**Plate-loaded belt squat machine**

**Who and why**
- Gyms and physiotherapy rooms want heavy leg training with no weight on shoulders or spine. The lifter stands on the machine and squats against a load hung from a hip belt.

**Use**
- Loaded with the gym's own plates: 30 mm hole, up to 450 mm across, 250 mm of stack a side, put on one side at a time.
- The belt ends in an 11 mm snap hook.
- The load is parked before and after a set. The lifter frees and parks it alone, without stepping off.
- A lifter who can't stand up again must be able to let the load down on a stop, with the plates clear of the floor.

**Targets**
- 300 kg of plates and a 160 kg lifter, with a factor of 1.5 against yield.
- At least 1,300 N at the belt with 300 kg on.
- At least 400 mm of belt travel below the parked height.
- To free the load: at most 60 mm of lift at the belt and 50 N at the hand.
- Hand-holds 850 to 1,250 mm above the standing surface, each good for a 500 N pull.
- Step up: 300 mm at most.
- The load and whatever carries it pass the frame beside them with 25 mm or more (EN ISO 13854, fingers).
- Size: 1,900 long, 1,350 wide, 1,550 high at most. Mass without plates: 150 kg at most.
- Life: parked 75,000 times at full load over ten years.

**Environment**
- Indoors, level floor; sweat, chalk and daily wiping.

**Business**
- 120 machines a year.
- Build cost: €1,200 at most.
- Maker: a regional steel fabricator with the usual cutting, forming, machining, welding and painting. Foundries, moulders, platers, galvanisers, steel merchants and fitness-hardware dealers are within reach.

---

**Getting 300 kg to a belt**

The belt needs 1,300 N and 400 mm of travel, and the step is at most 300 mm. The simplest layout hangs the plates flat under the lifter. A 250 mm stack plus 400 mm of travel puts his feet at least 650 mm up, so that is out. A plate carriage on guide rods behind him, with a cable, fits the height. But it needs rods, sliders, about three pulleys and a cable that someone must inspect. At €1,200 I prefer one lever on one shaft.

I put the pivot at the rear, 620 mm up, the plates in the middle and the belt at the front. Parked, the bar is 664 mm ahead of the pivot and the five belt holes 1,199 to 1,334 mm. At the outer hole the plates give 2,943 × 664 / 1,334 = 1,465 N, and the lever's weight adds to it. A long lever also keeps the pull nearly plumb. Over 24° of swing the outer hole drops 545 mm and drifts 103 mm; at a radius of 900 mm the same drop would drift 162 mm.

Two decks, 440 x 630 mm and 170 mm apart, leave a slot for the lever's nose. With 5.5 mm of tread matting the lifter stands 260 mm up. The decks carry his 1,570 N and a belt pull that grows to 2,943 × 0.62 = 1,830 N at the bottom of the inner hole's travel. With the lever's share I design for 3,800 N.

**The lever**

Two 60.3 x 3 mm tubes in S355 run forward with their axes 154 mm apart and close in a V on a 9.5 mm belt plate of the same steel. In a squat each tube is a beam with 1,470 N at 657 mm. That gives 490 N m, or 66 MPa, where the bar's post is welded on. The tubes pass the uprights with 31.4 mm and the open catch between them with 27.8 mm, so a fatter tube would break the finger gap.

Plates go on one side first. Then 1,472 N hangs 280 mm off centre, and the bearings, 306 mm apart, see ±1,350 N. Two bought UCFL205 flanged units on a 25 mm shaft take that easily, with a static rating of about 7.8 kN each. They are self-aligning, so their welded posts need no machined faces. Housings of our own would need boring in line, which the cost aim doesn't allow.

The weight bar is 28.6 mm, to suit a 30 mm plate hole. Its bending is 1,472 × 156 mm = 230 N m, or 100 MPa. I could weld two stubs to the lever. Instead one chromed C45 bar slides through two plate stops under a set screw in each: no weld on the chrome, and a bent bar can be changed.

**A catch that must stay in two places**

A locking pin through the lever would need the lifter to hold his height to within the pin's play. A hook lets him overshoot and sink. So a hook hangs from a crossbar between two uprights and carries a 22 mm striker pin on the lever. The pull runs 719 mm from the lever's pivot: 2,943 × 664 / 719 = 2,720 N, and I use 3 kN with the lever's own weight. The throat carries the pin in line with the catch's pivot, so the load doesn't swing the hook. Two degrees of lift frees it, which is 47 mm at the outer belt hole.

A return spring would shut the hook during the set, and the lever would latch whenever the lifter stood up. The catch needs two stable places, so two M16 ball plungers press into dimples in its arm, with the crest at 12°. If the hook is shut too early, the rising pin pushes it only about 8° aside and the balls snap it back.

**Letting go at the bottom**

A lifter who fails sinks until a rubber buffer under the belt plate lands on the middle floor tube. It stands 1,090 mm from the pivot and takes 2,943 × 668 / 1,090 = 1.8 kN from the plates at rest, or about 1.9 kN with the lever's own weight. The largest plates are then still 260 mm above the floor.

**The frame**

The parked pull goes through crossbar, uprights and side rails to the floor. The rails converge from the rear posts to the inner deck legs, so they stiffen the base and carry the uprights. Rails, legs and middle floor tube have 3 mm walls in S355, the uprights 2.5 mm in the same steel; most other frame tubes have 2.5 mm in S235, which keeps the mass down. A bent brace ties each upright to its deck against pulls on the hand-holds. These are 25.4 x 3 mm tubes: 500 N × 257 mm gives 121 MPa. No frame goes over the lifter's head, so the height stays well inside the limit.

**120 a year: tube, saddles and plate**

At this volume casting patterns and press tools don't pay. Frame and lever are stock tube, sawn and coped. Each saddle has the radius of the tube that it meets, and closed tubes get a 4 mm vent where they need one. Only the braces are bent. Caps, lugs, decks, hook cheeks and belt plate are laser-cut from stock thicknesses. The shaft and the catch's hub are turned, because they hold fits. All of this steelwork is MIG-welded in jigs and powder-coated, with the fits masked; only the weight bar is left out and chromed. Bearings, plungers, bushes, buffer, matting, feet, grips and fasteners are bought. The stop rings, which cushion the plates, are cut from rubber sheet.

**Putting it together**

1. Weld the rear legs on the middle floor tube and join them by the rails to the rear floor tube with its posts and bridge. Add bearers, the front floor tubes with their legs and tie, decks, uprights, crossbar, handles and braces. Weld lever, catch and hook separately. Coat all four.
2. Slide the bearings on the shaft, bring the lever between the uprights and bolt the bearings to their posts. Centre the lever and lock the set screws.
3. Bush the catch and hang it on its shoulder screw, fit the plungers, then bolt on the hook.
4. Fit the buffer, bar, stop rings, feet, grips and mats.

**Against the brief**

- Plates: met. The bar takes a 30 mm hole, has 300 mm free a side, and clears 450 mm plates.
- Belt hook: met; the holes are 14 mm.
- Strength, factor 1.5: met on the nominal sections and, by estimate, at the uprights' welds; not shown at one hole in the belt plate. The mouth of a buffer screw hole near the inner belt hole sees 227 MPa, and the weld where an upright stands on its rail 207 MPa. S235, with a yield of 235, would miss at both, so belt plate and uprights are S355: 355 / 227 = 1.56 and 355 / 207 = 1.71. The 1.56 is only 4% above the need and rests on an estimate, so the stress at that hole must be worked out before release, and the hole moved if it comes out too high. The first machine gets a proof load.
- Belt pull: met, about 1,465 N or more when parked.
- Travel: met, 484 mm at the inner hole and 545 mm at the outer.
- Freeing the load: lift met at 47 mm. Hand force is estimated at 16 to 40 N, to be tested. No stepping off: met, the catch's grip ends over the slot between the decks, about 1,000 mm above the lifter's feet.
- Hand-holds: height met, the grips span 980 to 1,106 mm. Pull met by the sum above, 355 / 121 = 2.9 in S355, to be proved.
- Step: met, 260 mm.
- Finger gap: met at nominal sizes, 31.4 mm between lever and uprights, 29.6 mm at the plates, and at least 27.8 mm where the lever passes the open catch, the decks and the rails. What lies above 25 mm is kept for the shift that welding brings, and the gap is to be measured on each machine. With its tubes 142 mm apart and its V 15 mm further back, the lever's nose would pass the open catch with only 13 mm. A bar 4 mm further forward would add 9 N at the belt, but leave the plates 25.7 mm.
- Size: met, 1,714 x 1,195 x 1,367 mm. Mass: met, 130 kg.
- Sweat and wiping: not shown. Coat and chrome guard the steelwork, but the plungers and the shoulder screw are only blackened and need a finish that resists rust.
- Life: estimated at 220,000 parkings, against the 75,000 asked, where the uprights stand on the rails; to be tested.
- Stop at the bottom: met for a load that is let down. A free drop from the parked height is 2,943 N × 0.283 m = 830 J, which would bend the bar and perhaps the lever. Levers like this one usually land on rubber alone, but that doesn't save the bar, so this stays open: either a damper or a deeper buffer is sized for the 830 J, or the buyer agrees to change bars, which he has yet to be asked. After a free drop the bar must be changed and the lever checked for bends before the next set, and the manual must say so.
- Cost: not costed; parts and labour must be priced against the €1,200 before release. The single lever, stock tube and bought bearings serve it.

Three weak spots remain in the catch. A lifter who jumps the lever up through the shut hook, by estimate faster than 1.2 to 1.4 m/s at the belt, depending on tolerances, can fling it open; he must then shut it again before he sinks. That is to be tried on the first machine. The catch needs a stop between 8° and the crest that only the hand on its handle releases. If he holds the catch half shut while he sinks, friction can perch the pin on the hook's lip; he must let go before the pin lands, because the plungers can't snap the hook home under the load. The striker pin must become a 22 mm roller on needle bearings, on a bolt put in after coating, so that it slips off the lip while the belt still holds the load; bolt and bearings have to be worked out and tried. The model that follows has neither this roller nor the catch's new stop, and both must be in it before release. The coat will also wear off hook and pin, so the hook unbolts.

design.py (build123d, millimetres) builds the pieces and their assembly, and ends with product, the parts list, where each made piece names the folder of its shop programs. Its other words: bodies: what moves as one, the first standing still; joins: how the copies of a body hold; joints: a tree, each at 0 in the pose drawn; after: joints that move first; holds_by: the pair that keeps a setting, or hand, or load; stops: copies that meet at the end of a range; followers: pushed along until they touch; order: each copy with the way it comes from, and how far; show: about six seconds of the product at work; carries: the load of its use; yearly: how many are made in a year; spec: the ratings, loads, sizes and flows of such a product. Part 1 of 2:

FILE: design.py
"""Plate-loaded lever belt squat. The decks are at the front (-y), the lever's pivot at the rear."""

from functools import cache
from math import asin, atan2, cos, degrees, radians, sin, sqrt, tan

from build123d import *
from build123d.topology.shape_core import SkipClean


# Stock
WALL, CORNER = 2.5, 5  # wall and corner radius of the tubes
HEAVY_WALL = 3  # of the rails, the legs and the middle floor tube, which take the parked or landed load
FLOOR_W, FLOOR_H = 101.6, 50.8
POST_D, UPRIGHT_D, STUB_D, BRACE_D, HANDLE_D = 101.6, 60.325, 50.8, 31.75, 25.4
CAP_T, PLATE_T, DECK_T, THICK_T, CHAMFER = 3.04, 4.76, 6.35, 9.53, 1  # 11 gauge, 3/16, 1/4 and 3/8 inch plate
VENT_D, VENT_AT = 4, 80  # lets the air out of the larger closed tubes during welding
SLIP = 0.3  # play of a piece in the hole that it is welded into

# Base
FRONT_Y, MIDDLE_Y, REAR_Y = 89, 555, 1645
FRONT_L, FRONT_V, MIDDLE_L, REAR_L = 590, 4.5, 1160, 838
FOOT_WALL, FOOT_DEPTH, FOOT_STRETCH = 5, 62, 1.025  # feet and grips are stretched over their tubes
FOOT_GROOVES, FOOT_PITCH, FOOT_GROOVE_R = 7, 13, 1.5
FLOOR_Z, FLOOR_TOP = FOOT_WALL + FLOOR_H / 2, FOOT_WALL + FLOOR_H
POST_X, POST_L, BRIDGE_Z = 283, 482, 507
POST_EAR = 18  # a tube that is coped on a post ends this far from the post's axis
INNER_LEG_X, FRONT_LEG_AT, LEG_L = 148, 470, 192
OUTER_LEG_X = 380
RAIL_Z = 112
RAIL_WAY = Vector(POST_X - INNER_LEG_X, REAR_Y - MIDDLE_Y)
RAIL_SPAN = RAIL_WAY.length
FRONT_WAY = Vector(cos(radians(FRONT_V)), -sin(radians(FRONT_V)))
FRONT_LEG = Vector(0, FRONT_Y) + FRONT_WAY * FRONT_LEG_AT

# Decks
DECK_W, DECK_L, DECK_GAP, DECK_R = 440, 630, 170, 3
DECK_X, DECK_Z = (DECK_GAP + DECK_W) / 2, FLOOR_TOP + LEG_L
TIE_W, TIE_VENT_X = 31.75, 344
TIE_OFFSET = FRONT_LEG.Y - TIE_W / 2
BEARER_SPAN, BEARER_EAR = MIDDLE_Y - TIE_W, 47
MAT_T, NOTCH_W = 4, 48
TREAD_PITCH, TREAD_L, TREAD_W, TREAD_H = 9.5, 18, 8, 1.5

# Uprights, handles and braces
UPRIGHT_Y, UPRIGHT_L, UPRIGHT_EAR, LEAN = 722, 930, 36, 5.3
UPRIGHT_X = INNER_LEG_X + (UPRIGHT_Y - MIDDLE_Y) * RAIL_WAY.X / RAIL_WAY.Y
UPRIGHT_WAY = Vector(0, -sin(radians(LEAN)), cos(radians(LEAN)))
UPRIGHT_TILT = RAIL_WAY.get_angle(UPRIGHT_WAY) - 90
CROSSBAR_W, CROSSBAR_AT, CROSSBAR_EAR = 50.8, 907, 16
CROSSBAR_WALL = 3
CROSSBAR = Pos(0, UPRIGHT_Y, RAIL_Z) * Rot(LEAN, 0, 0) * Pos(0, 0, CROSSBAR_AT)
HANDLE_L, HANDLE_LEAN = 318, 9
HANDLE_WALL, HANDLE_CAP_T, CAP_VENT_D = 3, 7.94, 8  # for a pull of 500 N on each grip; the braces have the same wall
HANDLE_WAY = Vector(-sin(radians(HANDLE_LEAN)), 0, cos(radians(HANDLE_LEAN)))
HANDLE_MITRE = HANDLE_WAY.get_angle(UPRIGHT_WAY)
GRIP_D, GRIP_DEPTH, GRIP_END, GRIP_R, GRIP_STRETCH = 32, 122, 6, 9, 1.06
BRACE_X, BRACE_Y, BRACE_TOP = 255, 590, 580
BRACE_R, BRACE_BEND, BRACE_EAR = 150, 55, 16
BRACE_WAY = Vector(UPRIGHT_X - BRACE_X, UPRIGHT_Y - (BRACE_TOP - RAIL_Z) * tan(radians(LEAN)) - BRACE_Y)
BRACE_END = Vector(BRACE_WAY.length, 0, BRACE_TOP - DECK_Z - DECK_T)  # on the upright's axis
BRACE_ARM = (BRACE_END.X - BRACE_R * (1 - cos(radians(BRACE_BEND)))) / sin(radians(BRACE_BEND))
BRACE_LEG = BRACE_END.Z - BRACE_R * sin(radians(BRACE_BEND)) - BRACE_ARM * cos(radians(BRACE_BEND))
BRACE_ROLL = BRACE_WAY.cross(Vector(0, 0, 1)).get_angle(UPRIGHT_WAY) - 90  # the upright leans out of the brace's plane
BRACE_TILT = BRACE_WAY.get_angle(UPRIGHT_WAY) - 90

# Pivot: two UCFL205 flanged bearings on a 25 h7 shaft, each on two M14 bolts at 70 N m
PIVOT_Z, BEARING_X, BEARING_POST_L = 620, 169, 163
CRUSH_D, CRUSH_HOLE, POST_SLEEVE_WALL, ARM_SLEEVE_WALL = 22.225, 22.5, 3.5, 5.5  # sleeves keep the bolts from crushing the tubes
BEARING_POST_Z = BRIDGE_Z + FLOOR_H / 2
UNIT_A, UNIT_W, UNIT_E, UNIT_HOLE, UNIT_G, UNIT_HUB = 130, 68, 99, 16, 14, 27  # flange length, width, bolt centres, holes, thickness; housing height
UNIT_I, UNIT_BORE, UNIT_SEAT, UNIT_BO = 16, 25, 52, 17  # the insert's middle, bore, ball seat, outer ring width
UNIT_B, UNIT_SHORT, UNIT_RIM, UNIT_GRUB, UNIT_KEY, UNIT_END = 34.1, 14.3, 33.7, 6, 3, 5  # inner ring and its grub screws
SHAFT_D, SHAFT_L, SEAT_L, PIVOT_TUBE_L = 25.4, 332, 38, 222
WASHER_14_T, WASHER_10_T = 2.5, 2  # ISO 7089

# Lever: "at" is measured forward from the pivot, "up" square to the lever
PARK = 2.5  # the parked lever slopes down by this angle
LEVER = Pos(0, REAR_Y, PIVOT_Z) * Rot(PARK, 0, 0)
LEVER_D, LEVER_L, LEVER_EAR, NOSE_V = 60.325, 1003, 14, 45
LEVER_X = 77  # tubes and nose pass the open catch, the decks and the rails with a finger's 25 and some room for welding
LEVER_WALL = 3
NOSE_L = (LEVER_X - THICK_T / 2) / sin(radians(NOSE_V))
ROOT_AT, HEEL_AT, ROOT_H, HEEL_R = 1026, 1200, 76, 5
BLADE_UP, BLADE_L, BLADE_W, BLADE_RISE = 12, 180, 64, 30
BELT_HOLES, BELT_PITCH, BELT_HOLE = 5, 38, 14  # for an 11 mm snap hook
BUFFER_L, BUFFER_W, BUFFER_H, BUFFER_PLATE_T = 80, 20, 20, 3  # a rubber buffer is let into the heel from below
BUFFER_E, BUFFER_SCREW_L, BUFFER_TAP, BUFFER_DRILL = 38, 12, 11, 13  # its two M5 screws
M5, M5_CORE, M6, M6_CORE = 5, 4.2, 6, 5
STUB_EAR = 18
STRIKER_AT, STRIKER_L, PIN_UP, PIN_D, PIN_L, PIN_HOLE = 795, 173, 140, 22.225, 136, 22.5
BAR_AT, BAR_UP = 657, 180  # plates of 450 pass the uprights with a finger's 25 and some room for welding
BAR_D, BAR_L = 28.575, 860  # for small-bore plates with a 30 mm hole
SLEEVE_D, SLEEVE_WALL, SLEEVE_L, SLEEVE_EAR, BAR_POST_EAR = 38.1, 3.5, 222, 10, 24  # the bar posts are of the same tube
STOP_D, STOP_T = 76, 12.7
BAR_HOLE, SET_SCREW_L = 29, 20  # the bar lies in the two plate stops, clear of the sleeve, under an M6 set screw in each
BAR_PLACE = LEVER * Pos(0, -BAR_AT, BAR_UP - (BAR_HOLE - BAR_D) / 2)
RING_T = 6  # a rubber ring cushions the plates

# Catch: y and z from its pivot
CATCH = Pos(0, 741, 1017)
HUB_D, HUB_L, ARM_W, ARM_TOP, ARM_BOTTOM = 31.75, 44.5, 38.1, 25, -329
ARM_WALL, ARM_CORNER = 4, 6  # the hub is welded on this wall
ARM_FRONT, ARM_BACK = HUB_D / 2, HUB_D / 2 + ARM_W
CATCH_HANDLE_L, CATCH_HANDLE_EAR, CATCH_HANDLE_LEAN = 282, 9, 31
HOOK_BOLTS, HOOK_HOLE = (-187, -255), 11
HOOK_TOP, HOOK_W, CHEEK_T, WEB_T, WELD_STEP = -162, 19, 7.94, 6.35, 3  # two cheeks are welded on a web that is bolted to the arm
LIP_W, LIP_H, LIP_R, THROAT_R = 6, 17, 2, 11.5  # the lip is pointed, so the pin slides into the throat or past it
RAMP, FLARE, LEAD_IN = 45, 30, 35  # the throat's front, the lip's flanks and the underside at the tail, from plumb
LEAD_OUT, KNEE_L, KNEE_R = 25, 50, 300  # the underside steepens toward the chin, so a dry pin doesn't lock on it
TAIL_Y = 72  # the underside begins in front of the rising pin
CHIN_R = 15  # eases the hook past the rising pin without flinging it open
OPEN, SHUT = 16, -1.5  # the rear stop lies past the parked place, so the pin seats the hook and never loads the stop
STOP_BAR_D, STOP_BAR_L, STOP_BAR_Z = 12.7, 68, -50
STOP_BARS = [((y + STOP_BAR_Z * sin(radians(swing))) / cos(radians(swing)), STOP_BAR_Z)
             for y, swing in ((ARM_FRONT - STOP_BAR_D / 2, OPEN), (ARM_BACK + STOP_BAR_D / 2, SHUT))]
SHOULDER_D, SHOULDER_L, BUSH_D, BUSH_L, BUSH_T = 12, 60, 14, 15, 1
LUG_T, LUG_GAP, LUG_RIM, LUG_HOLE = 6.35, 47.6, 14, 12.3  # the nut nips the lugs by 0.3, which leaves the catch 0.8 of side play
FORK_W = LUG_GAP + 2 * LUG_T
PLUNGER_D, PLUNGER_L, BALL_D, BALL_STROKE, PLUNGER_GAP = 16, 24, 10, 3.5, 0.5  # an M16 ball plunger in each lug
DETENT = Vector(28, -6)
CREST = 12  # between the dimples; the rising pin swings the catch only 8 degrees, so the balls shut it again
DIMPLES = [DETENT, DETENT.rotate(Axis.Z, 2 * CREST)]  # the balls hold the catch under the pin, or against its open stop
DIMPLE_D, DIMPLE_RIM, DIMPLE_PILOT, DRILL_POINT = 12, 0.15, 3, 118
DIMPLE_DEPTH = DIMPLE_RIM + DIMPLE_D / 2 / tan(radians(DRILL_POINT / 2))
BALL_X = ARM_W / 2 - DIMPLE_DEPTH + BALL_D / 2 / sin(radians(DRILL_POINT / 2))
BALL_OUT = ARM_W / 2 + PLUNGER_GAP - BALL_X + BALL_D / 2
GUSSET_W, GUSSET_L, GUSSET_X, GUSSET_Y = 84, 58, -68, 32
PIN_PLACE = (CATCH.inverse() * LEVER * Pos(0, -STRIKER_AT, PIN_UP)).position

# The lever's travel from parked: the buffer lands flat on the middle floor tube, the belt plate's top edge meets the crossbar
DOWN = 24
HEEL = Plane(Rot(0, 0, PARK + DOWN) * Pos(REAR_Y - MIDDLE_Y, FLOOR_TOP + BUFFER_H - PIVOT_Z) * Rot(90, 0, 0))  # the buffer's seat on the belt plate
BUFFER_SCREWS = [HEEL.location * Pos(k * BUFFER_E / 2, 0) for k in (-1, 1)]
BAR_EDGE = (LEVER.inverse() * CROSSBAR * Pos(0, CORNER - CROSSBAR_W / 2, CORNER - CROSSBAR_W / 2)).position
UP = degrees(atan2(BAR_EDGE.Z, -BAR_EDGE.Y) - asin((ROOT_H / 2 + CORNER) / BAR_EDGE.length))
LIFT = 2  # frees the catch

ON = (Align.CENTER, Align.CENTER, Align.MIN)
UNDER = (Align.CENTER, Align.CENTER, Align.MAX)
ALONG = {"X": (0, 90, 0), "Y": (90, 0, 0), "Z": (0, 0, 0)}


# Features that the pieces share. Straight tubes lie along their own x.
def round_tube(d, start, end, wall=WALL):
    with BuildPart() as tube:
        with BuildSketch(Plane.YZ.offset(start)):
            Circle(d / 2)
            Circle(d / 2 - wall, mode=Mode.SUBTRACT)
        extrude(amount=end - start)
    return tube.part


def box_tube(w, h, start, end, wall=WALL, corner=CORNER):
    with BuildPart() as tube:
        with BuildSketch(Plane.YZ.offset(start)):
            RectangleRounded(w, h, corner)
            RectangleRounded(w - 2 * wall, h - 2 * wall, corner - wall, mode=Mode.SUBTRACT)
        extrude(amount=end - start)
    return tube.part


def disc(d, thickness, hole=0):
    with BuildPart() as plate:
        Cylinder(d / 2, thickness, align=ON)
        if hole:
            Hole(hole / 2)
    return plate.part


def cope(d, at, axis="Z", tilt=0, roll=0):
    """Cuts the saddle in which a tube of diameter d lies."""
    with Locations(Pos(at) * Rot(roll, tilt, 0).inverse()):
        Cylinder(d / 2, 2 * POST_D, rotation=ALONG[axis], mode=Mode.SUBTRACT)


def vent(turn=0, at=VENT_AT):
    with Locations(Pos(at, 0, 0) * Rot(turn, 0, 0)):
        Cylinder(VENT_D / 2, POST_D, align=UNDER, mode=Mode.SUBTRACT)


def mitre(x, angle, keep):
    split(bisect_by=Plane((x, 0, 0), z_dir=(cos(radians(angle)), -sin(radians(angle)), 0)), keep=keep)


# Frame
def make_front_floor_tube():
    with BuildPart() as tube:
        add(box_tube(FLOOR_W, FLOOR_H, -FLOOR_W, FRONT_L))
        mitre(0, FRONT_V, Keep.TOP)
    return tube.part


def make_middle_floor_tube():
    return box_tube(FLOOR_W, FLOOR_H, -MIDDLE_L / 2, MIDDLE_L / 2, HEAVY_WALL)


def make_rear_floor_tube():
    return box_tube(FLOOR_W, FLOOR_H, -REAR_L / 2, REAR_L / 2)


def make_rear_post():
    with BuildPart() as post:
        add(round_tube(POST_D, 0, POST_L))
        vent()
    return post.part


def make_post_cap():
    return disc(POST_D, CAP_T)


def make_bridge():
    with BuildPart() as bridge:
        add(box_tube(FLOOR_W, FLOOR_H, POST_EAR - POST_X, POST_X - POST_EAR))
        cope(POST_D, (-POST_X, 0, 0))
        cope(POST_D, (POST_X, 0, 0))
        vent()
    return bridge.part


def make_bearing_post():
    with BuildPart() as post:
        add(box_tube(FLOOR_W, FLOOR_H, 0, BEARING_POST_L))
        with Locations((PIVOT_Z - BEARING_POST_Z, 0, 0)), GridLocations(UNIT_E, 0, 2, 1):
            Hole(CRUSH_HOLE / 2)
    return post.part


def make_post_sleeve():
    return round_tube(CRUSH_D, 0, FLOOR_H, POST_SLEEVE_WALL)


def make_leg():
    with BuildPart() as leg:
        add(round_tube(POST_D, 0, LEG_L, HEAVY_WALL))
        vent()
    return leg.part


def make_rail():
    with BuildPart() as rail:
        add(round_tube(POST_D, POST_EAR, RAIL_SPAN - POST_EAR, HEAVY_WALL))
        cope(POST_D, (0, 0, 0))
        cope(POST_D, (RAIL_SPAN, 0, 0))
        vent()
    return rail.part


def make_tie():
    with BuildPart() as tie:
        add(box_tube(TIE_W, TIE_W, POST_EAR - FRONT_LEG.X, FRONT_LEG.X - POST_EAR))
        cope(POST_D, (-FRONT_LEG.X, TIE_OFFSET, 0))
        cope(POST_D, (FRONT_LEG.X, TIE_OFFSET, 0))
        vent(-90, -TIE_VENT_X)
        vent(-90, TIE_VENT_X)
    return tie.part


def make_bearer():
    with BuildPart() as bearer:
        add(box_tube(TIE_W, TIE_W, BEARER_EAR, BEARER_SPAN))
        cope(POST_D, (0, 0, 0))
        vent()
    return bearer.part


def make_deck():
    with BuildPart() as deck:
        with BuildSketch():
            RectangleRounded(DECK_W, DECK_L, DECK_R)
        extrude(amount=DECK_T)
    return deck.part


def make_upright():
    with BuildPart() as upright:
        add(round_tube(UPRIGHT_D, UPRIGHT_EAR, UPRIGHT_L))
        cope(POST_D, (0, 0, 0), tilt=UPRIGHT_TILT)
    return upright.part


def make_upright_cap():
    return disc(UPRIGHT_D, HANDLE_CAP_T, CAP_VENT_D)


def make_crossbar():
    with BuildPart() as bar:
        add(box_tube(CROSSBAR_W, CROSSBAR_W, CROSSBAR_EAR - UPRIGHT_X, UPRIGHT_X - CROSSBAR_EAR, CROSSBAR_WALL))
        cope(UPRIGHT_D, (-UPRIGHT_X, 0, 0))
        cope(UPRIGHT_D, (UPRIGHT_X, 0, 0))
        vent()
    return bar.part


def make_handle():
    with BuildPart() as handle:
        add(round_tube(HANDLE_D, -HANDLE_D, HANDLE_L, HANDLE_WALL))
        mitre(0, -HANDLE_MITRE, Keep.TOP)
    return handle.part


def make_brace(side):
    with BuildPart() as brace:
        with BuildLine(Plane.XZ):
            Line((0, 0), (0, BRACE_LEG))
            bend = CenterArc((BRACE_R, BRACE_LEG), BRACE_R, 180, -BRACE_BEND)
            PolarLine(bend @ 1, BRACE_ARM - BRACE_EAR, 90 - BRACE_BEND)
        with BuildSketch():
            Circle(BRACE_D / 2)
            Circle(BRACE_D / 2 - HANDLE_WALL, mode=Mode.SUBTRACT)
        sweep()
        cope(UPRIGHT_D, BRACE_END, tilt=BRACE_TILT, roll=side * BRACE_ROLL)
    return brace.part


def make_lug():
    """Its x and y are the catch's y and z."""
    rear = CROSSBAR_W / 2
    seat = [(CATCH.inverse() * CROSSBAR * Pos(0, y, z)).position for y, z in ((rear, -rear), (rear, rear), (GUSSET_Y + GUSSET_L / 2, rear))]
    (front, low), (back, _) = STOP_BARS
    with BuildPart() as lug:
        with BuildSketch() as outline:
            Polygon((front - LUG_RIM, low - LUG_RIM), (back + LUG_RIM, low - LUG_RIM), (back + LUG_RIM, low + LUG_RIM),
                    (DETENT.X + LUG_RIM, DETENT.Y + LUG_RIM), *[(p.Y, p.Z) for p in reversed(seat)], align=None)
            fillet(outline.vertices().sort_by(Axis.X)[3:], LUG_RIM)
            Circle(LUG_HOLE / 2, mode=Mode.SUBTRACT)
            with Locations(DETENT):
                Circle(PLUNGER_D / 2, mode=Mode.SUBTRACT)
            with Locations(STOP_BARS):
                Circle((STOP_BAR_D + SLIP) / 2, mode=Mode.SUBTRACT)
        extrude(amount=LUG_T)
    return lug.part


def make_stop_bar():
    with BuildPart() as bar:
        Cylinder(STOP_BAR_D / 2, STOP_BAR_L, rotation=ALONG["X"])
    return bar.part


def make_gusset():
    with BuildPart() as gusset:
        with BuildSketch():
            RectangleRounded(GUSSET_W, GUSSET_L, 8)
        extrude(amount=CAP_T)
    return gusset.part


# Lever
def make_pivot_tube():
    with BuildPart() as tube:
        add(round_tube(LEVER_D, -PIVOT_TUBE_L / 2, PIVOT_TUBE_L / 2, LEVER_WALL))
        vent()
    return tube.part


def make_pivot_disc():
    return disc(LEVER_D, PLATE_T, SHAFT_D + SLIP)


def make_pivot_shaft():
    with BuildPart() as shaft:
        Cylinder(UNIT_BORE / 2, SHAFT_L)
        chamfer(shaft.edges().filter_by(GeomType.CIRCLE), CHAMFER)
        Cylinder(SHAFT_D / 2, SHAFT_L - 2 * SEAT_L)
    return shaft.part


def make_lever_tube():
    with BuildPart() as tube:
        add(round_tube(LEVER_D, LEVER_EAR, LEVER_L + LEVER_D, LEVER_WALL))
        mitre(LEVER_L, NOSE_V / 2, Keep.BOTTOM)
        cope(LEVER_D, (0, 0, 0), "Y")
        vent(-90)
    return tube.part


def make_nose_tube():
    with BuildPart() as tube:
        add(round_tube(LEVER_D, -LEVER_D, NOSE_L + LEVER_D, LEVER_WALL))
        mitre(0, -NOSE_V / 2, Keep.TOP)
        mitre(NOSE_L, 90 - NOSE_V, Keep.BOTTOM)
    return tube.part


def make_belt_plate():
    """Its x runs forward from the pivot."""
    with BuildPart() as plate:
        with BuildSketch() as outline:
            with Locations((ROOT_AT, 0)):
                RectangleRounded(HEEL_AT - ROOT_AT, ROOT_H, HEEL_R, align=(Align.MIN, Align.CENTER))
            with Locations(Location((HEEL_AT, BLADE_UP), BLADE_RISE)):
                with Locations((BLADE_L / 2, 0)):
                    SlotCenterToCenter(BLADE_L, BLADE_W)
                with Locations([(k * BELT_PITCH, 0) for k in range(BELT_HOLES)]):
                    Circle(BELT_HOLE / 2, mode=Mode.SUBTRACT)
            fillet(outline.vertices().sort_by_distance((HEEL_AT - BLADE_W / 2, BLADE_UP + BLADE_W / 2))[0], HEEL_R)
        extrude(amount=THICK_T / 2, both=True)
        split(bisect_by=HEEL, keep=Keep.BOTTOM)
        with Locations(BUFFER_SCREWS):
            CounterBoreHole(M5_CORE / 2, M5 / 2, BUFFER_TAP, BUFFER_DRILL)
    return plate.part


def make_striker_post():
    with BuildPart() as post:
        add(round_tube(STUB_D, STUB_EAR, STRIKER_L))
        cope(LEVER_D, (0, 0, 0))
        with Locations(Plane.XZ.move(Pos(PIN_UP, 0, 0))):
            Cylinder(PIN_HOLE / 2, STUB_D, align=UNDER, mode=Mode.SUBTRACT)
    return post.part


def make_striker_cap():
    return disc(STUB_D, CAP_T)


def make_striker_pin():
    with BuildPart() as pin:
        Cylinder(PIN_D / 2, PIN_L, rotation=ALONG["X"])
    return pin.part


def make_bar_post():
    with BuildPart() as post:
        add(round_tube(SLEEVE_D, BAR_POST_EAR, BAR_UP - SLEEVE_EAR, SLEEVE_WALL))
        cope(LEVER_D, (0, 0, 0))
        cope(SLEEVE_D, (BAR_UP, 0, 0), "Y")
    return post.part


def make_bar_sleeve():
    return round_tube(SLEEVE_D, -SLEEVE_L / 2, SLEEVE_L / 2, SLEEVE_WALL)

def make_plate_stop():
    with BuildPart() as stop:
        add(disc(STOP_D, STOP_T, BAR_HOLE))
        with Locations(Pos(0, 0, STOP_T / 2) * Rot(0, 90, 0)):
            Cylinder(M6 / 2, STOP_D, align=ON, mode=Mode.SUBTRACT)
    return stop.part


def make_stop_ring():
    return disc(STOP_D, RING_T, BAR_HOLE)


def make_weight_bar():
    with BuildPart() as bar:
        Cylinder(BAR_D / 2, BAR_L)  # its ends' edges are broken by hand before plating
    return bar.part


# Catch
def make_hub():
    with BuildPart() as hub:
        Cylinder(HUB_D / 2, HUB_L)
        Hole(BUSH_D / 2)  # H7, for the bushes; reamed after welding
        chamfer(hub.edges().filter_by(GeomType.CIRCLE).sort_by(SortBy.RADIUS)[:2], CHAMFER / 2)
    return hub.part

def dimple_places():
    """On the arm's two sides, with z pointing out."""
    return [Plane((p.Y, side * ARM_W / 2, p.X - ARM_FRONT - ARM_W / 2), z_dir=(0, side, 0)) for p in DIMPLES for side in (-1, 1)]


def make_catch_arm():
    with BuildPart() as arm:
        add(box_tube(ARM_W, ARM_W, ARM_BOTTOM, ARM_TOP, ARM_WALL, ARM_CORNER))
        with Locations([(z, 0) for z in HOOK_BOLTS]):
            Hole(CRUSH_HOLE / 2)
        with Locations(dimple_places()):
            Hole(DIMPLE_PILOT / 2)
            Cylinder(DIMPLE_D / 2, DIMPLE_RIM, align=UNDER, mode=Mode.SUBTRACT)
            with Locations((0, 0, -DIMPLE_RIM)):
                Cone(0, DIMPLE_D / 2, DIMPLE_DEPTH - DIMPLE_RIM, align=UNDER, mode=Mode.SUBTRACT)
    return arm.part


def make_arm_sleeve():
    return round_tube(CRUSH_D, 0, ARM_W, ARM_SLEEVE_WALL)


def make_catch_handle():
    with BuildPart() as handle:
        add(round_tube(HANDLE_D, CATCH_HANDLE_EAR, CATCH_HANDLE_L, HANDLE_WALL))
        cope(HUB_D, (0, 0, 0))
    return handle.part


def make_hook():
    """One cheek; its x and y are the catch's y and z. The pin bears on the throat in line with the pivot, and pushes the hook aside from below."""
    pin = Vector(PIN_PLACE.Y, PIN_PLACE.Z)
    throat = pin - pin.normalized() * (THROAT_R - PIN_D / 2)
    apex = throat + Vector(0, -THROAT_R / sin(radians(RAMP + FLARE) / 2)).rotate(Axis.Z, (RAMP - FLARE) / 2)
    tip = apex + Vector(tan(radians(FLARE)), 1) * (pin.Y + LIP_H - apex.Y)
    chin = tip + Vector(1, -1 / tan(radians(FLARE))) * LIP_W
    front, face = ARM_BACK + WELD_STEP, ARM_BACK + HOOK_W
    knee = chin + Vector(0, -KNEE_L).rotate(Axis.Z, -LEAD_OUT)
    tail = knee - Vector(1, 1 / tan(radians(LEAD_IN))) * (knee.X - TAIL_Y)
    corners = [((front, ARM_BOTTOM), 10), (tail, 4), (knee, KNEE_R), (chin, CHIN_R), (tip, LIP_R), (apex, THROAT_R),
               ((face, apex.Y + (apex.X - face) / tan(radians(RAMP))), 10), ((face, HOOK_TOP), 5), ((front, HOOK_TOP), 2)]
    with BuildPart() as cheek:
        with BuildSketch() as outline:
            Polygon(*[point for point, _ in corners], align=None)
            for point, radius in corners:
                fillet(outline.vertices().sort_by_distance(point)[0], radius)
        extrude(amount=CHEEK_T)
    return cheek.part


def make_hook_web():
    with BuildPart() as web:
        with Locations((ARM_BOTTOM, 0)):
            Box(HOOK_TOP - ARM_BOTTOM, ARM_W - 2 * CHEEK_T, WEB_T, align=(Align.MIN, Align.CENTER, Align.MIN))
        with Locations([(z, 0) for z in HOOK_BOLTS]):
            Hole(HOOK_HOLE / 2)
    return web.part


# Bought parts; their threads and small chamfers are left off
def make_foot():
    w, h = FLOOR_W + 2 * FOOT_WALL, FLOOR_H + 2 * FOOT_WALL
    with BuildPart() as foot:
        with BuildSketch(Plane.XY.offset(-FOOT_WALL)):
            RectangleRounded(w, h, CORNER + 1)
        extrude(amount=FOOT_DEPTH + FOOT_WALL)
        fillet(foot.edges().group_by(Axis.Z)[0], 2)
        with GridLocations(FOOT_PITCH, h, FOOT_GROOVES, 2):
            Cylinder(FOOT_GROOVE_R, 3 * FOOT_DEPTH, mode=Mode.SUBTRACT)
        with BuildSketch():
            RectangleRounded(FLOOR_W / FOOT_STRETCH, FLOOR_H / FOOT_STRETCH, CORNER)
        extrude(amount=FOOT_DEPTH, mode=Mode.SUBTRACT)
    return foot.part


def make_grip():
    with BuildPart() as grip:
        with Locations((0, 0, -GRIP_END)):
            Cylinder(GRIP_D / 2, GRIP_DEPTH + GRIP_END, align=ON)
        fillet(grip.edges().sort_by(Axis.Z)[0], GRIP_R)
        Cylinder(HANDLE_D / GRIP_STRETCH / 2, GRIP_DEPTH, align=ON, mode=Mode.SUBTRACT)
    return grip.part


def make_buffer_plate():
    with BuildPart() as plate:
        Box(BUFFER_L, BUFFER_W, BUFFER_PLATE_T, align=ON)
        with GridLocations(BUFFER_E, 0, 2, 1):
            Hole(5.5 / 2)
    return plate.part


def make_buffer():
    with BuildPart() as buffer:
        with Locations((0, 0, BUFFER_PLATE_T)):
            Box(BUFFER_L, BUFFER_W, BUFFER_H - BUFFER_PLATE_T, align=ON)
        fillet(buffer.edges().group_by(Axis.Z)[-1], 3)
        with GridLocations(BUFFER_E, 0, 2, 1):
            Hole(5)  # room for the screws' heads
    return buffer.part


@cache
def tread_sheet():
    """Embossed matting: rows of raised grains that lean left and right in turn."""
    columns, rows = int(DECK_W / TREAD_PITCH) // 2 - 1, round(DECK_L / TREAD_PITCH / 2)
    with BuildPart() as grain:
        with BuildSketch():
            Polygon((-TREAD_L / 2, 0), (0, -TREAD_W / 2), (TREAD_L / 2, 0), (0, TREAD_W / 2), align=None)
        extrude(amount=TREAD_H, taper=25)
    pitch = DECK_L / rows
    with BuildPart() as row:
        Box(DECK_W, 3 * pitch, MAT_T, align=ON)
        with Locations([Location((i * TREAD_PITCH, j * pitch / 2, MAT_T), 45 if j else -45)
                        for i in range(-columns, columns + 1) for j in (-1, 0, 1) if (i + j) % 2 == 0]):
            add(grain.part)
        Box(DECK_W, pitch, 4 * MAT_T, mode=Mode.INTERSECT)
    first, *others = [place * row.solid() for place in GridLocations(0, pitch, 1, rows)]
    with SkipClean():
        return first.fuse(*others, glue=True)


def make_mat(side):
    with BuildPart() as notch:
        with BuildSketch(Plane.XY.offset(-1)), Locations((side * (BRACE_X - DECK_X), DECK_L / 2)):
            RectangleRounded(NOTCH_W, 2 * (DECK_L - BRACE_Y) + NOTCH_W, 10)
        extrude(amount=3 * MAT_T)
    with SkipClean():
        return tread_sheet().cut(notch.part)


def make_bearing_housing():
    with BuildPart() as housing:
        with BuildSketch():
            Circle(UNIT_W / 2)
            with Locations((-UNIT_E / 2, 0), (UNIT_E / 2, 0)):
                Circle((UNIT_A - UNIT_E) / 2)
            make_hull()
        extrude(amount=UNIT_G)
        fillet(housing.edges().group_by(Axis.Z)[-1], 1.5)
        with Locations((0, 0, UNIT_G)):
            Cone(UNIT_W / 2 - 2, 0.46 * UNIT_W, UNIT_HUB - UNIT_G, align=ON)
        with Locations(Pos(0, 0, (UNIT_G + UNIT_HUB) / 2 + 1) * Rot(0, 0, -50) * Rot(0, 90, 0)):  # the grease nipple
            Cylinder(3.5, UNIT_W / 2 + 4, align=ON)
            Cylinder(2.2, UNIT_W / 2 + 8, align=ON)
        with Locations((0, 0, UNIT_I)):
            Sphere(UNIT_SEAT / 2 + 0.05, mode=Mode.SUBTRACT)  # the insert swivels in this seat
        with Locations((0, 0, UNIT_I / 2)):
            Box(UNIT_SEAT + 0.1, UNIT_BO + 0.6, UNIT_I, mode=Mode.SUBTRACT)  # the insert goes in here, turned on edge
        Cylinder(0.43 * UNIT_W, 0.7 * UNIT_G, mode=Mode.SUBTRACT)  # the back is hollow
        with Locations((-UNIT_E / 2, 0), (UNIT_E / 2, 0)):
            Cylinder(UNIT_HOLE / 2, 3 * UNIT_G, mode=Mode.SUBTRACT)
    return housing.part


def make_bearing_outer_ring():
    with BuildPart() as ring:
        Sphere(UNIT_SEAT / 2)
        Cylinder(UNIT_SEAT, UNIT_BO, mode=Mode.INTERSECT)
        Cylinder(UNIT_RIM / 2 + 0.05, UNIT_BO, mode=Mode.SUBTRACT)
        with Locations((0, 0, -UNIT_BO / 2), (0, 0, UNIT_BO / 2)):
            Cylinder(0.2 * UNIT_RIM + 0.3 * UNIT_SEAT, 2.4, mode=Mode.SUBTRACT)  # the seals lie a little deep
    return Pos(0, 0, UNIT_I) * ring.part


def make_bearing_inner_ring():
    with BuildPart() as ring:
        Cylinder(UNIT_RIM / 2, UNIT_B, align=ON)
        chamfer(ring.edges().filter_by(GeomType.CIRCLE), 0.6)
        Cylinder(UNIT_BORE / 2, 3 * UNIT_B, mode=Mode.SUBTRACT)
        for turn in (-100, 20):
            side = Pos(0, 0, UNIT_B - UNIT_END) * Rot(0, 0, turn) * Pos(UNIT_RIM / 2, 0, 0) * Rot(0, 90, 0)
            with Locations(side):
                Cylinder(UNIT_GRUB / 2, 1.6, mode=Mode.SUBTRACT)  # a grub screw, just under the surface
            with BuildSketch(Plane(side)):
                RegularPolygon(UNIT_KEY / sqrt(3), 6)
            extrude(amount=-3, mode=Mode.SUBTRACT)
    return Pos(0, 0, UNIT_I - UNIT_SHORT) * ring.part


def make_bush():
    with BuildPart() as bush:
        Cylinder(BUSH_D / 2, BUSH_L - BUSH_T, align=UNDER)
        Cylinder(10, BUSH_T, align=ON)
        Hole(SHOULDER_D / 2 + 0.03)
    return bush.part


def hexagon(across, height):
    with BuildPart() as prism:
        with BuildSketch():
            RegularPolygon(across / 2, 6, major_radius=False)
        extrude(amount=height)
    return prism.part


def make_shoulder_screw():
    with BuildPart() as screw:
        with Locations((0, 0, SHOULDER_L)):
            Cylinder(9, 8, align=ON)
        chamfer(screw.edges().group_by(Axis.Z)[-1], 0.7)
        Cylinder(0.47 * SHOULDER_D, SHOULDER_L, align=ON)  # relieved under the head
        Cylinder(SHOULDER_D / 2, SHOULDER_L - 2, align=ON)
        Cylinder(7.9 / 2, 3, align=UNDER)
        with Locations((0, 0, -3)):
            Cylinder(5, 13, align=UNDER)
        with Locations((0, 0, SHOULDER_L + 3)):
            add(hexagon(6, 5), mode=Mode.SUBTRACT)
    return screw.part


def make_bearing_bolt():
    with BuildPart() as bolt:
        add(hexagon(21, 8.8))
        Cylinder(7, 90, align=UNDER)
    return bolt.part


def socket_screw(d, length, head_d, key):
    with BuildPart() as screw:
        Cylinder(head_d / 2, d, align=ON)
        Cylinder(d / 2, length, align=UNDER)
        with Locations((0, 0, d / 2)):
            add(hexagon(key, d), mode=Mode.SUBTRACT)
    return screw.part


def make_set_screw():
    with BuildPart() as screw:
        Cylinder(M6 / 2, SET_SCREW_L, align=UNDER)
        with Locations((0, 0, -3.5)):
            add(hexagon(3, 3.5), mode=Mode.SUBTRACT)
    return screw.part


def make_plunger():
    with BuildPart() as body:
        Cylinder(PLUNGER_D / 2, PLUNGER_L, align=UNDER)
        chamfer(body.edges().filter_by(GeomType.CIRCLE), 1.3)
        with Locations((0, 0, -0.6)):
            Cylinder(BALL_D / 2 + 0.05, 0.6 * PLUNGER_L, align=UNDER, mode=Mode.SUBTRACT)  # room for the spring
        Cylinder(BALL_D / 2 - 0.06, 0.6, align=UNDER, mode=Mode.SUBTRACT)  # rolled in, keeps the ball
        with Locations((0, 0, -PLUNGER_L)):
            Box(PLUNGER_D, 2.5, 3, align=ON, mode=Mode.SUBTRACT)
    return body.part


def make_plunger_ball():
    with BuildPart() as ball:
        with Locations((0, 0, BALL_STROKE - BALL_D / 2)):
            Sphere(BALL_D / 2)
    return ball.part


def make_plunger_nut():
    with BuildPart() as nut:
        add(hexagon(24, 8))
        Hole(PLUNGER_D / 2)
    return nut.part


def lock_nut(d, across, height, overall):
    with BuildPart() as nut:
        add(hexagon(across, height))
        Cylinder(0.47 * across, overall, align=ON)
        fillet(nut.edges().group_by(Axis.Z)[-1], 1.2)
        Hole(d / 2)
    return nut.part


# Places. side is -1 on the left and 1 on the right.
SIDES = (-1, 1)


def sided(side, point):
    x, y, z = Vector(point)
    return Vector(side * x, y, z)


def aim(side, at, x, y):
    """Puts a piece at a point of the right side, or its twin on the left, with its x along x and its y toward y."""
    at, x, y = (sided(side, v) for v in (at, x, y))
    return Plane(at, x_dir=x, z_dir=x.cross(y)).location


def facing(side, at, z, x=(0, 0, 1)):
    """The same for a piece that is built along its z."""
    return Plane(sided(side, at), x_dir=sided(side, x), z_dir=sided(side, z)).location


def copies(name, count=2):
    return [f"{name}-{k + 1}" for k in range(count)]


if __name__ == "__main__":
    X, Y, Z = Vector(1, 0, 0), Vector(0, 1, 0), Vector(0, 0, 1)
    upright_foot = Vector(UPRIGHT_X, UPRIGHT_Y, RAIL_Z)
    upright_top = upright_foot + UPRIGHT_WAY * UPRIGHT_L
    handles = [aim(s, upright_top + UPRIGHT_WAY * HANDLE_CAP_T, HANDLE_WAY, UPRIGHT_WAY) for s in SIDES]
    catch_handle = CATCH * Rot(CATCH_HANDLE_LEAN, 0, 0) * aim(1, (0, 0, 0), Z, -Y)
    legs = [(FRONT_LEG.X, FRONT_LEG.Y), (INNER_LEG_X, MIDDLE_Y), (OUTER_LEG_X, MIDDLE_Y)]
    tube_ends = [(Vector(0, FRONT_Y, FLOOR_Z) + FRONT_WAY * FRONT_L, FRONT_WAY), ((MIDDLE_L / 2, MIDDLE_Y, FLOOR_Z), X), ((REAR_L / 2, REAR_Y, FLOOR_Z), X)]
    nose_way = Vector(-sin(radians(NOSE_V)), -cos(radians(NOSE_V)))
    bearings = [facing(s, (BEARING_X, REAR_Y, PIVOT_Z), -X) for s in SIDES]
    bearing_bolts = [unit * Pos(k * UNIT_E / 2, 0, 0) for unit in bearings for k in SIDES]
    hook_bolts = [CATCH * facing(1, (0, ARM_FRONT, z), -Y) for z in HOOK_BOLTS]
    catch_side = CATCH * facing(1, (0, 0, 0), X, Y)
    plungers = [CATCH * facing(s, (ARM_W / 2 + PLUNGER_GAP, DETENT.X, DETENT.Y), -X) for s in SIDES]
    belt_plate = LEVER * aim(1, (0, 0, 0), -Y, Z)
    washer_14, washer_10 = disc(28, WASHER_14_T, 15), disc(20, WASHER_10_T, 10.5)
    nut_14, nut_10 = lock_nut(14, 21, 12.8, 17), lock_nut(10, 16, 8.4, 11.4)
    flip = Rot(180, 0, 0)
    catch_nuts = [*hook_bolts, catch_side * flip * Pos(0, 0, FORK_W / 2)]

    assembly = Compound(children=[
        *[aim(s, (0, FRONT_Y, FLOOR_Z), FRONT_WAY, -Y) * make_front_floor_tube() for s in SIDES],  # Front floor tube
        Pos(0, MIDDLE_Y, FLOOR_Z) * make_middle_floor_tube(),  # Middle floor tube-1
        Pos(0, REAR_Y, FLOOR_Z) * make_rear_floor_tube(),  # Rear floor tube-1
        *[facing(s, (POST_X, REAR_Y, FLOOR_TOP), -Y) * make_rear_post() for s in SIDES],  # Rear post
        *[Pos(s * POST_X, REAR_Y, FLOOR_TOP + POST_L) * make_post_cap() for s in SIDES],  # Post cap
        Pos(0, REAR_Y, BRIDGE_Z) * make_bridge(),  # Bridge-1
        *[aim(s, (BEARING_X + FLOOR_H / 2, REAR_Y, BEARING_POST_Z), Z, Y) * make_bearing_post() for s in SIDES],  # Bearing post
        *[place * Rot(0, 90, 0) * make_post_sleeve() for place in bearing_bolts],  # Post sleeve
        *[facing(s, (x, y, FLOOR_TOP), -X) * make_leg() for x, y in legs for s in SIDES],  # Leg
        *[facing(s, (INNER_LEG_X, MIDDLE_Y, RAIL_Z), Z, RAIL_WAY) * make_rail() for s in SIDES],  # Rail
        Pos(0, TIE_W / 2, DECK_Z - TIE_W / 2) * make_tie(),  # Tie-1
        *[facing(s, (x, y, DECK_Z - TIE_W / 2), Z, -Y) * make_bearer() for x, y in legs[1:] for s in SIDES],  # Bearer
        *[Pos(s * DECK_X, DECK_L / 2, DECK_Z) * make_deck() for s in SIDES],  # Deck
        *[Plane(sided(s, upright_foot), x_dir=UPRIGHT_WAY, z_dir=UPRIGHT_WAY.cross(sided(s, RAIL_WAY)).cross(UPRIGHT_WAY)) * make_upright() for s in SIDES],  # Upright
        *[facing(s, upright_top, UPRIGHT_WAY, X) * make_upright_cap() for s in SIDES],  # Upright cap
        CROSSBAR * make_crossbar(),  # Crossbar-1
        *[place * make_handle() for place in handles],  # Handle
        facing(-1, (BRACE_X, BRACE_Y, DECK_Z + DECK_T), Z, BRACE_WAY) * make_brace(-1),  # Left brace-1
        facing(1, (BRACE_X, BRACE_Y, DECK_Z + DECK_T), Z, BRACE_WAY) * make_brace(1),  # Right brace-1
        *[catch_side * Pos(0, 0, x) * make_lug() for x in (-LUG_GAP / 2 - LUG_T, LUG_GAP / 2)],  # Lug
        *[CATCH * Pos(0, y, z) * make_stop_bar() for y, z in STOP_BARS],  # Stop bar
        CROSSBAR * Pos(GUSSET_X, GUSSET_Y, CROSSBAR_W / 2) * make_gusset(),  # Gusset-1
        *[facing(s, at, -way, way.cross(Z)) * make_foot() for at, way in tube_ends for s in SIDES],  # Foot
        Pos(-DECK_X, DECK_L / 2, DECK_Z + DECK_T) * make_mat(-1),  # Left mat-1
        Pos(DECK_X, DECK_L / 2, DECK_Z + DECK_T) * make_mat(1),  # Right mat-1
        *[place * facing(1, (end, 0, 0), -X) * make_grip() for place, end in zip([*handles, catch_handle], (HANDLE_L, HANDLE_L, CATCH_HANDLE_L))],  # Grip
        LEVER * make_pivot_tube(),  # Pivot tube-1
        *[LEVER * facing(s, (PIVOT_TUBE_L / 2, 0, 0), X) * make_pivot_disc() for s in SIDES],  # Pivot disc
        LEVER * facing(1, (0, 0, 0), X) * make_pivot_shaft(),  # Pivot shaft-1
        *[LEVER * aim(s, (LEVER_X, 0, 0), -Y, X) * make_lever_tube() for s in SIDES],  # Lever tube
        *[LEVER * aim(s, (LEVER_X, -LEVER_L, 0), nose_way, X) * make_nose_tube() for s in SIDES],  # Nose tube
        belt_plate * make_belt_plate(),  # Belt plate-1
        *[LEVER * aim(s, (LEVER_X, -STRIKER_AT, 0), Z, -X) * make_striker_post() for s in SIDES],  # Striker post
        *[LEVER * Pos(s * LEVER_X, -STRIKER_AT, STRIKER_L) * make_striker_cap() for s in SIDES],  # Striker cap
        LEVER * Pos(0, -STRIKER_AT, PIN_UP) * make_striker_pin(),  # Striker pin-1
        *[LEVER * aim(s, (LEVER_X, -BAR_AT, 0), Z, X) * make_bar_post() for s in SIDES],  # Bar post

        LEVER * Pos(0, -BAR_AT, BAR_UP) * make_bar_sleeve(),  # Bar sleeve-1
        *[LEVER * facing(s, (SLEEVE_L / 2, -BAR_AT, BAR_UP), X) * make_plate_stop() for s in SIDES],  # Plate stop
        *[LEVER * facing(s, (SLEEVE_L / 2 + STOP_T, -BAR_AT, BAR_UP), X) * make_stop_ring() for s in SIDES],  # Stop ring
        BAR_PLACE * facing(1, (0, 0, 0), X) * make_weight_bar(),  # Weight bar-1

        *[BAR_PLACE * Pos(s * (SLEEVE_L + STOP_T) / 2, 0, BAR_D / 2 + SET_SCREW_L) * make_set_screw() for s in SIDES],  # Set screw
        belt_plate * HEEL.location * make_buffer_plate(),  # Buffer plate-1
        belt_plate * HEEL.location * make_buffer(),  # Buffer-1
        *[belt_plate * place * Pos(0, 0, BUFFER_PLATE_T) * socket_screw(M5, BUFFER_SCREW_L, 8.5, 4) for place in BUFFER_SCREWS],  # Buffer screw
        catch_side * make_hub(),  # Hub-1
        CATCH * aim(1, (0, ARM_FRONT + ARM_W / 2, 0), Z, X) * make_catch_arm(),  # Catch arm-1
        *[place * Rot(0, 90, 0) * make_arm_sleeve() for place in hook_bolts],  # Arm sleeve
        catch_handle * make_catch_handle(),  # Catch handle-1
        *[catch_side * Pos(0, 0, x) * make_hook() for x in (-ARM_W / 2, ARM_W / 2 - CHEEK_T)],  # Hook
        CATCH * aim(1, (0, ARM_BACK, 0), Z, X) * make_hook_web(),  # Hook web-1
        *[place * make_plunger() for place in plungers],  # Plunger
        *[place * Pos(0, 0, BALL_OUT - BALL_STROKE) * make_plunger_ball() for place in plungers],  # Plunger ball
        *[CATCH * facing(s, (FORK_W / 2, DETENT.X, DETENT.Y), X) * make_plunger_nut() for s in SIDES],  # Plunger nut
        *[place * make_bearing_housing() for place in bearings],  # Bearing housing
        *[place * make_bearing_outer_ring() for place in bearings],  # Bearing outer ring
        *[place * make_bearing_inner_ring() for place in bearings],  # Bearing inner ring
        *[place * Pos(0, 0, -FLOOR_H - WASHER_14_T) * flip * make_bearing_bolt() for place in bearing_bolts],  # Bearing bolt
        *[place * Pos(0, 0, z) * washer_14 for z in (-FLOOR_H - WASHER_14_T, UNIT_G) for place in bearing_bolts],  # Bearing washer
        *[place * Pos(0, 0, UNIT_G + WASHER_14_T) * nut_14 for place in bearing_bolts],  # Bearing nut
        *[CATCH * facing(s, (HUB_L / 2, 0, 0), X) * make_bush() for s in SIDES],  # Bush
        catch_side * Pos(0, 0, FORK_W / 2 - SHOULDER_L) * make_shoulder_screw(),  # Shoulder screw-1
        *[place * Pos(0, 0, -ARM_W - WEB_T) * flip * socket_screw(10, 65, 16, 8) for place in hook_bolts],  # Hook screw
        *[place * washer_10 for place in catch_nuts],  # Catch washer
        *[place * Pos(0, 0, WASHER_10_T) * nut_10 for place in catch_nuts],  # Catch nut
    ])

BLACK = "gloss black paint"
MILD = ["Front floor tube", "Rear floor tube", "Rear post", "Post cap", "Bridge", "Bearing post", "Post sleeve", "Tie", "Bearer",
        "Deck", "Lug", "Stop bar", "Gusset",
        "Pivot disc", "Pivot shaft", "Striker post", "Striker cap", "Striker pin", "Bar post", "Bar sleeve", "Plate stop",
        "Hub", "Catch arm", "Arm sleeve", "Hook web"]
STRESSED = ["Middle floor tube", "Leg", "Rail", "Upright", "Belt plate", "Pivot tube", "Lever tube", "Nose tube", "Crossbar", "Left brace", "Right brace", "Upright cap", "Handle",
            "Catch handle", "Hook"]
BUFFER = "rubber buffer 80 x 20 x 20, 70 Shore A, bonded to a steel plate with two holes 38 apart"
PLUNGER = "ball plunger M16 x 24, slot, steel, heavy spring, 90 to 180 N"
UNIT = "oval flanged bearing unit UCFL205, shaft 25, bolts 99 apart"
MATTING = {"bought": "embossed rubber tread matting 5.5 mm, cut to 440 x 630 and notched", "material": "rubber", "finish": "black rubber", "grams": 1450}


LEVER_WELDMENT = ["Pivot tube-1", "Pivot shaft-1", "Belt plate-1", "Striker pin-1", "Bar sleeve-1",
                  *[copy for name in ("Pivot disc", "Lever tube", "Nose tube", "Striker post", "Striker cap", "Bar post", "Plate stop") for copy in copies(name)]]
WELDS_EACH_SIDE = [  # {0} is the side's first copy, {1} its second, {2} its third
    ("Leg-{0}", "Front floor tube-{0}"), ("Leg-{1}", "Middle floor tube-1"), ("Leg-{2}", "Middle floor tube-1"),
    ("Rear post-{0}", "Rear floor tube-1"), ("Post cap-{0}", "Rear post-{0}"), ("Bridge-1", "Rear post-{0}"), ("Bearing post-{0}", "Bridge-1"),
    ("Rail-{0}", "Leg-{1}"), ("Rail-{0}", "Rear post-{0}"), ("Tie-1", "Leg-{0}"),
    ("Bearer-{0}", "Leg-{1}"), ("Bearer-{1}", "Leg-{2}"), ("Bearer-{0}", "Tie-1"), ("Bearer-{1}", "Tie-1"),
    *[("Deck-{0}", under) for under in ("Leg-{0}", "Leg-{1}", "Leg-{2}", "Bearer-{0}", "Bearer-{1}", "Tie-1")],
    ("Upright-{0}", "Rail-{0}"), ("Upright cap-{0}", "Upright-{0}"), ("Crossbar-1", "Upright-{0}"), ("Crossbar-1", "Upright cap-{0}"), ("Handle-{0}", "Upright cap-{0}"),
    ("Lug-{0}", "Crossbar-1"), ("Stop bar-1", "Lug-{0}"), ("Stop bar-2", "Lug-{0}"),
    ("Pivot disc-{0}", "Pivot tube-1"), ("Pivot disc-{0}", "Pivot shaft-1"), ("Lever tube-{0}", "Pivot tube-1"),
    ("Nose tube-{0}", "Lever tube-{0}"), ("Nose tube-{0}", "Belt plate-1"),
    ("Striker post-{0}", "Lever tube-{0}"), ("Striker cap-{0}", "Striker post-{0}"), ("Striker pin-1", "Striker post-{0}"),
    ("Bar post-{0}", "Lever tube-{0}"), ("Bar post-{0}", "Bar sleeve-1"), ("Plate stop-{0}", "Bar sleeve-1"),
    ("Hook-{0}", "Hook web-1")]
WELDS = [("Front floor tube-1", "Front floor tube-2"), ("Gusset-1", "Crossbar-1"), ("Gusset-1", "Lug-1"), ("Hub-1", "Catch arm-1"), ("Catch handle-1", "Hub-1"),
         ("Left brace-1", "Deck-1"), ("Left brace-1", "Upright-1"), ("Right brace-1", "Deck-2"), ("Right brace-1", "Upright-2"),
         *[(sleeve, "Catch arm-1") for sleeve in copies("Arm sleeve")], *zip(copies("Post sleeve", 4), sorted(2 * copies("Bearing post")))]  # the sleeves are ground flush
LEFT, RIGHT, FRONT, BACK, DOWNWARD = (-1, 0, 0), (1, 0, 0), (0, -1, 0), (0, 1, 0), (0, 0, -1)
LEVER_UP, HEEL_DOWN = Vector(0, 0, 1).rotate(Axis.X, PARK), Vector(0, 0, -1).rotate(Axis.X, -DOWN)


def put(names, way=(0, 0, 1), travel=50):
    return {"put": names, "from": way, "travel": travel}


def both_sides(name, travel=50):
    return [put([f"{name}-1"], LEFT, travel), put([f"{name}-2"], RIGHT, travel)]


def made(name, material, finish):
    return {"folder": name.lower().replace(" ", "_"), "material": material, "finish": finish}


product = {
    "name": "Belt squat machine",
    "yearly": 120,
    "pieces": {
        **{name: made(name, "mild steel S235", BLACK) for name in MILD},
        **{name: made(name, "structural steel S355", BLACK) for name in STRESSED},
        "Stop ring": made("Stop ring", "rubber NR", "black rubber"),
        "Weight bar": made("Weight bar", "steel C45", "chrome"),
        "Foot": {"bought": "ribbed rubber end shoe for 4 x 2 inch tube", "material": "rubber", "finish": "black rubber", "grams": 168},
        "Grip": {"bought": "closed rubber grip for 1 inch tube, 128 long", "material": "rubber", "finish": "black rubber", "grams": 53},
        "Buffer": {"bought": BUFFER, "material": "rubber", "finish": "black rubber", "grams": 28},
        "Buffer plate": {"bought": BUFFER, "material": "mild steel", "finish": "black paint", "grams": 37},
        "Buffer screw": {"bought": "ISO4762 M5x12"},
        "Set screw": {"bought": "ISO4026 M6x20"},
        "Left mat": MATTING,
        "Right mat": MATTING,
        "Bearing housing": {"bought": UNIT, "material": "cast iron", "finish": "#6b7565 paint", "grams": 430},
        "Bearing outer ring": {"bought": UNIT, "material": "bearing steel 100Cr6 with rubber seals", "finish": "bright steel", "grams": 105},
        "Bearing inner ring": {"bought": UNIT, "material": "bearing steel 100Cr6", "finish": "bright steel", "grams": 86},
        "Bearing bolt": {"bought": "ISO4017 M14x90"},
        "Bearing washer": {"bought": "ISO7089 M14"},
        "Bearing nut": {"bought": "ISO7040 M14"},
        "Bush": {"bought": "flanged plain bush 12 x 14 x 15, flange 20, plastic", "material": "filled pa6 with solid lubricant", "finish": "dark grey plastic", "grams": 1.1},
        "Shoulder screw": {"bought": "shoulder screw 12 x 60, M10, ISO 7379, 12.9", "material": "alloy steel 12.9", "finish": "blackened steel", "grams": 76,
                           "threads": [{"male": True, "d": 10, "pitch": 1.5, "from": [0, 0, -3], "to": [0, 0, -16]}]},
        "Plunger": {"bought": PLUNGER, "material": "mild steel", "finish": "blackened steel", "grams": 29,
                    "threads": [{"male": True, "d": PLUNGER_D, "pitch": 2, "from": [0, 0, -PLUNGER_L], "to": [0, 0, 0]}]},
        "Plunger ball": {"bought": PLUNGER, "material": "hardened steel", "finish": "hardened steel", "grams": 4.1},
        "Plunger nut": {"bought": "ISO4035 M16"},
        "Hook screw": {"bought": "ISO4762 M10x65", "finish": "zinc steel"},
        "Catch washer": {"bought": "ISO7089 M10"},
        "Catch nut": {"bought": "ISO7040 M10"},
    },
    "bodies": {
        "frame": [],
        "lever": [*LEVER_WELDMENT, "Weight bar-1", *copies("Set screw"), *copies("Stop ring"), "Buffer-1", "Buffer plate-1", *copies("Buffer screw"),
                  *copies("Bearing inner ring")],  # each ring's own two grub screws lock it on the shaft
        "catch": ["Hub-1", "Catch arm-1", "Catch handle-1", "Hook web-1", "Grip-3",
                  *[copy for name in ("Hook", "Arm sleeve", "Bush", "Hook screw", "Catch washer", "Catch nut") for copy in copies(name)]],
        **{f"ball {k}": [f"Plunger ball-{k}"] for k in (1, 2)},
    },
    "joins": [
        *[[a.format(k, k + 2, k + 4), b.format(k, k + 2, k + 4), "weld"] for a, b in WELDS_EACH_SIDE for k in (1, 2)],  # MIG fillets; their beads are left off
        *[[a, b, "weld"] for a, b in WELDS],
        *[[f"Foot-{k + 1}", tube, "press"] for k, tube in enumerate(copies("Front floor tube") + 2 * ["Middle floor tube-1"] + 2 * ["Rear floor tube-1"])],
        *[[grip, tube, "press"] for grip, tube in zip(copies("Grip", 3), [*copies("Handle"), "Catch handle-1"])],
        *[[bush, "Hub-1", "press"] for bush in copies("Bush")],
        *[[ring, stop, "glue"] for ring, stop in zip(copies("Stop ring"), copies("Plate stop"))],
        ["Left mat-1", "Deck-1", "glue"], ["Right mat-1", "Deck-2", "glue"],
        ["Buffer-1", "Buffer plate-1", "glue"],  # comes bonded
    ],
    "joints": [
        {"name": "lever", "type": "hinge", "on": "frame", "moves": "lever", "at": LEVER.position, "axis": [-1, 0, 0], "range": [-DOWN, UP],
         "after": {"catch": OPEN}, "holds_by": ["Hook-1", "Striker pin-1"]},  # only when parked; in a set the lifter's belt carries it
        {"name": "catch", "type": "hinge", "on": "frame", "moves": "catch", "at": CATCH.position, "axis": [-1, 0, 0], "range": [SHUT, OPEN],
         "after": {"lever": LIFT}, "holds_by": ["Plunger ball-1", "Catch arm-1"]},
        *[{"name": f"ball {k}", "type": "slide", "on": "frame", "moves": f"ball {k}", "at": (CATCH * Pos(s * BALL_X, DETENT.X, DETENT.Y)).position,
           "axis": [s, 0, 0], "range": [BALL_OUT - BALL_STROKE, BALL_OUT]} for k, s in enumerate(SIDES, 1)],
    ],
    "followers": [{"joint": f"ball {k}", "between": [f"Plunger ball-{k}", "Catch arm-1"], "toward": -1} for k in (1, 2)],
    "stops": [
        {"joint": "lever", "at": -DOWN, "between": ["Buffer-1", "Middle floor tube-1"]},
        {"joint": "lever", "at": UP, "between": ["Belt plate-1", "Crossbar-1"]},
        {"joint": "catch", "at": OPEN, "between": ["Catch arm-1", "Stop bar-1"]},
        {"joint": "catch", "at": SHUT, "between": ["Catch arm-1", "Stop bar-2"]},
    ],
    "order": [  # frame, lever and catch are each welded and coated before bearings, bushes, bolts and rubber go on
        put(["Middle floor tube-1"]),
        put(copies("Leg", 6)[2:]),
        put(copies("Rail"), travel=160),
        {"group": "rear", "steps": [put(["Rear floor tube-1"]), put(copies("Rear post")), put(["Bridge-1"], travel=80), put(copies("Post cap")),
                                    put(copies("Bearing post")), put(copies("Post sleeve", 4), RIGHT, 60)]},
        put(["@rear"], BACK, 100),
        put(copies("Bearer", 4)),
        {"group": "front", "steps": [put(["Front floor tube-1"]), put(["Front floor tube-2"], RIGHT), put(copies("Leg")), put(["Tie-1"])]},
        put(["@front"], FRONT, 150),
        put(copies("Deck")),
        put(copies("Upright"), UPRIGHT_WAY),
        put(copies("Upright cap")),
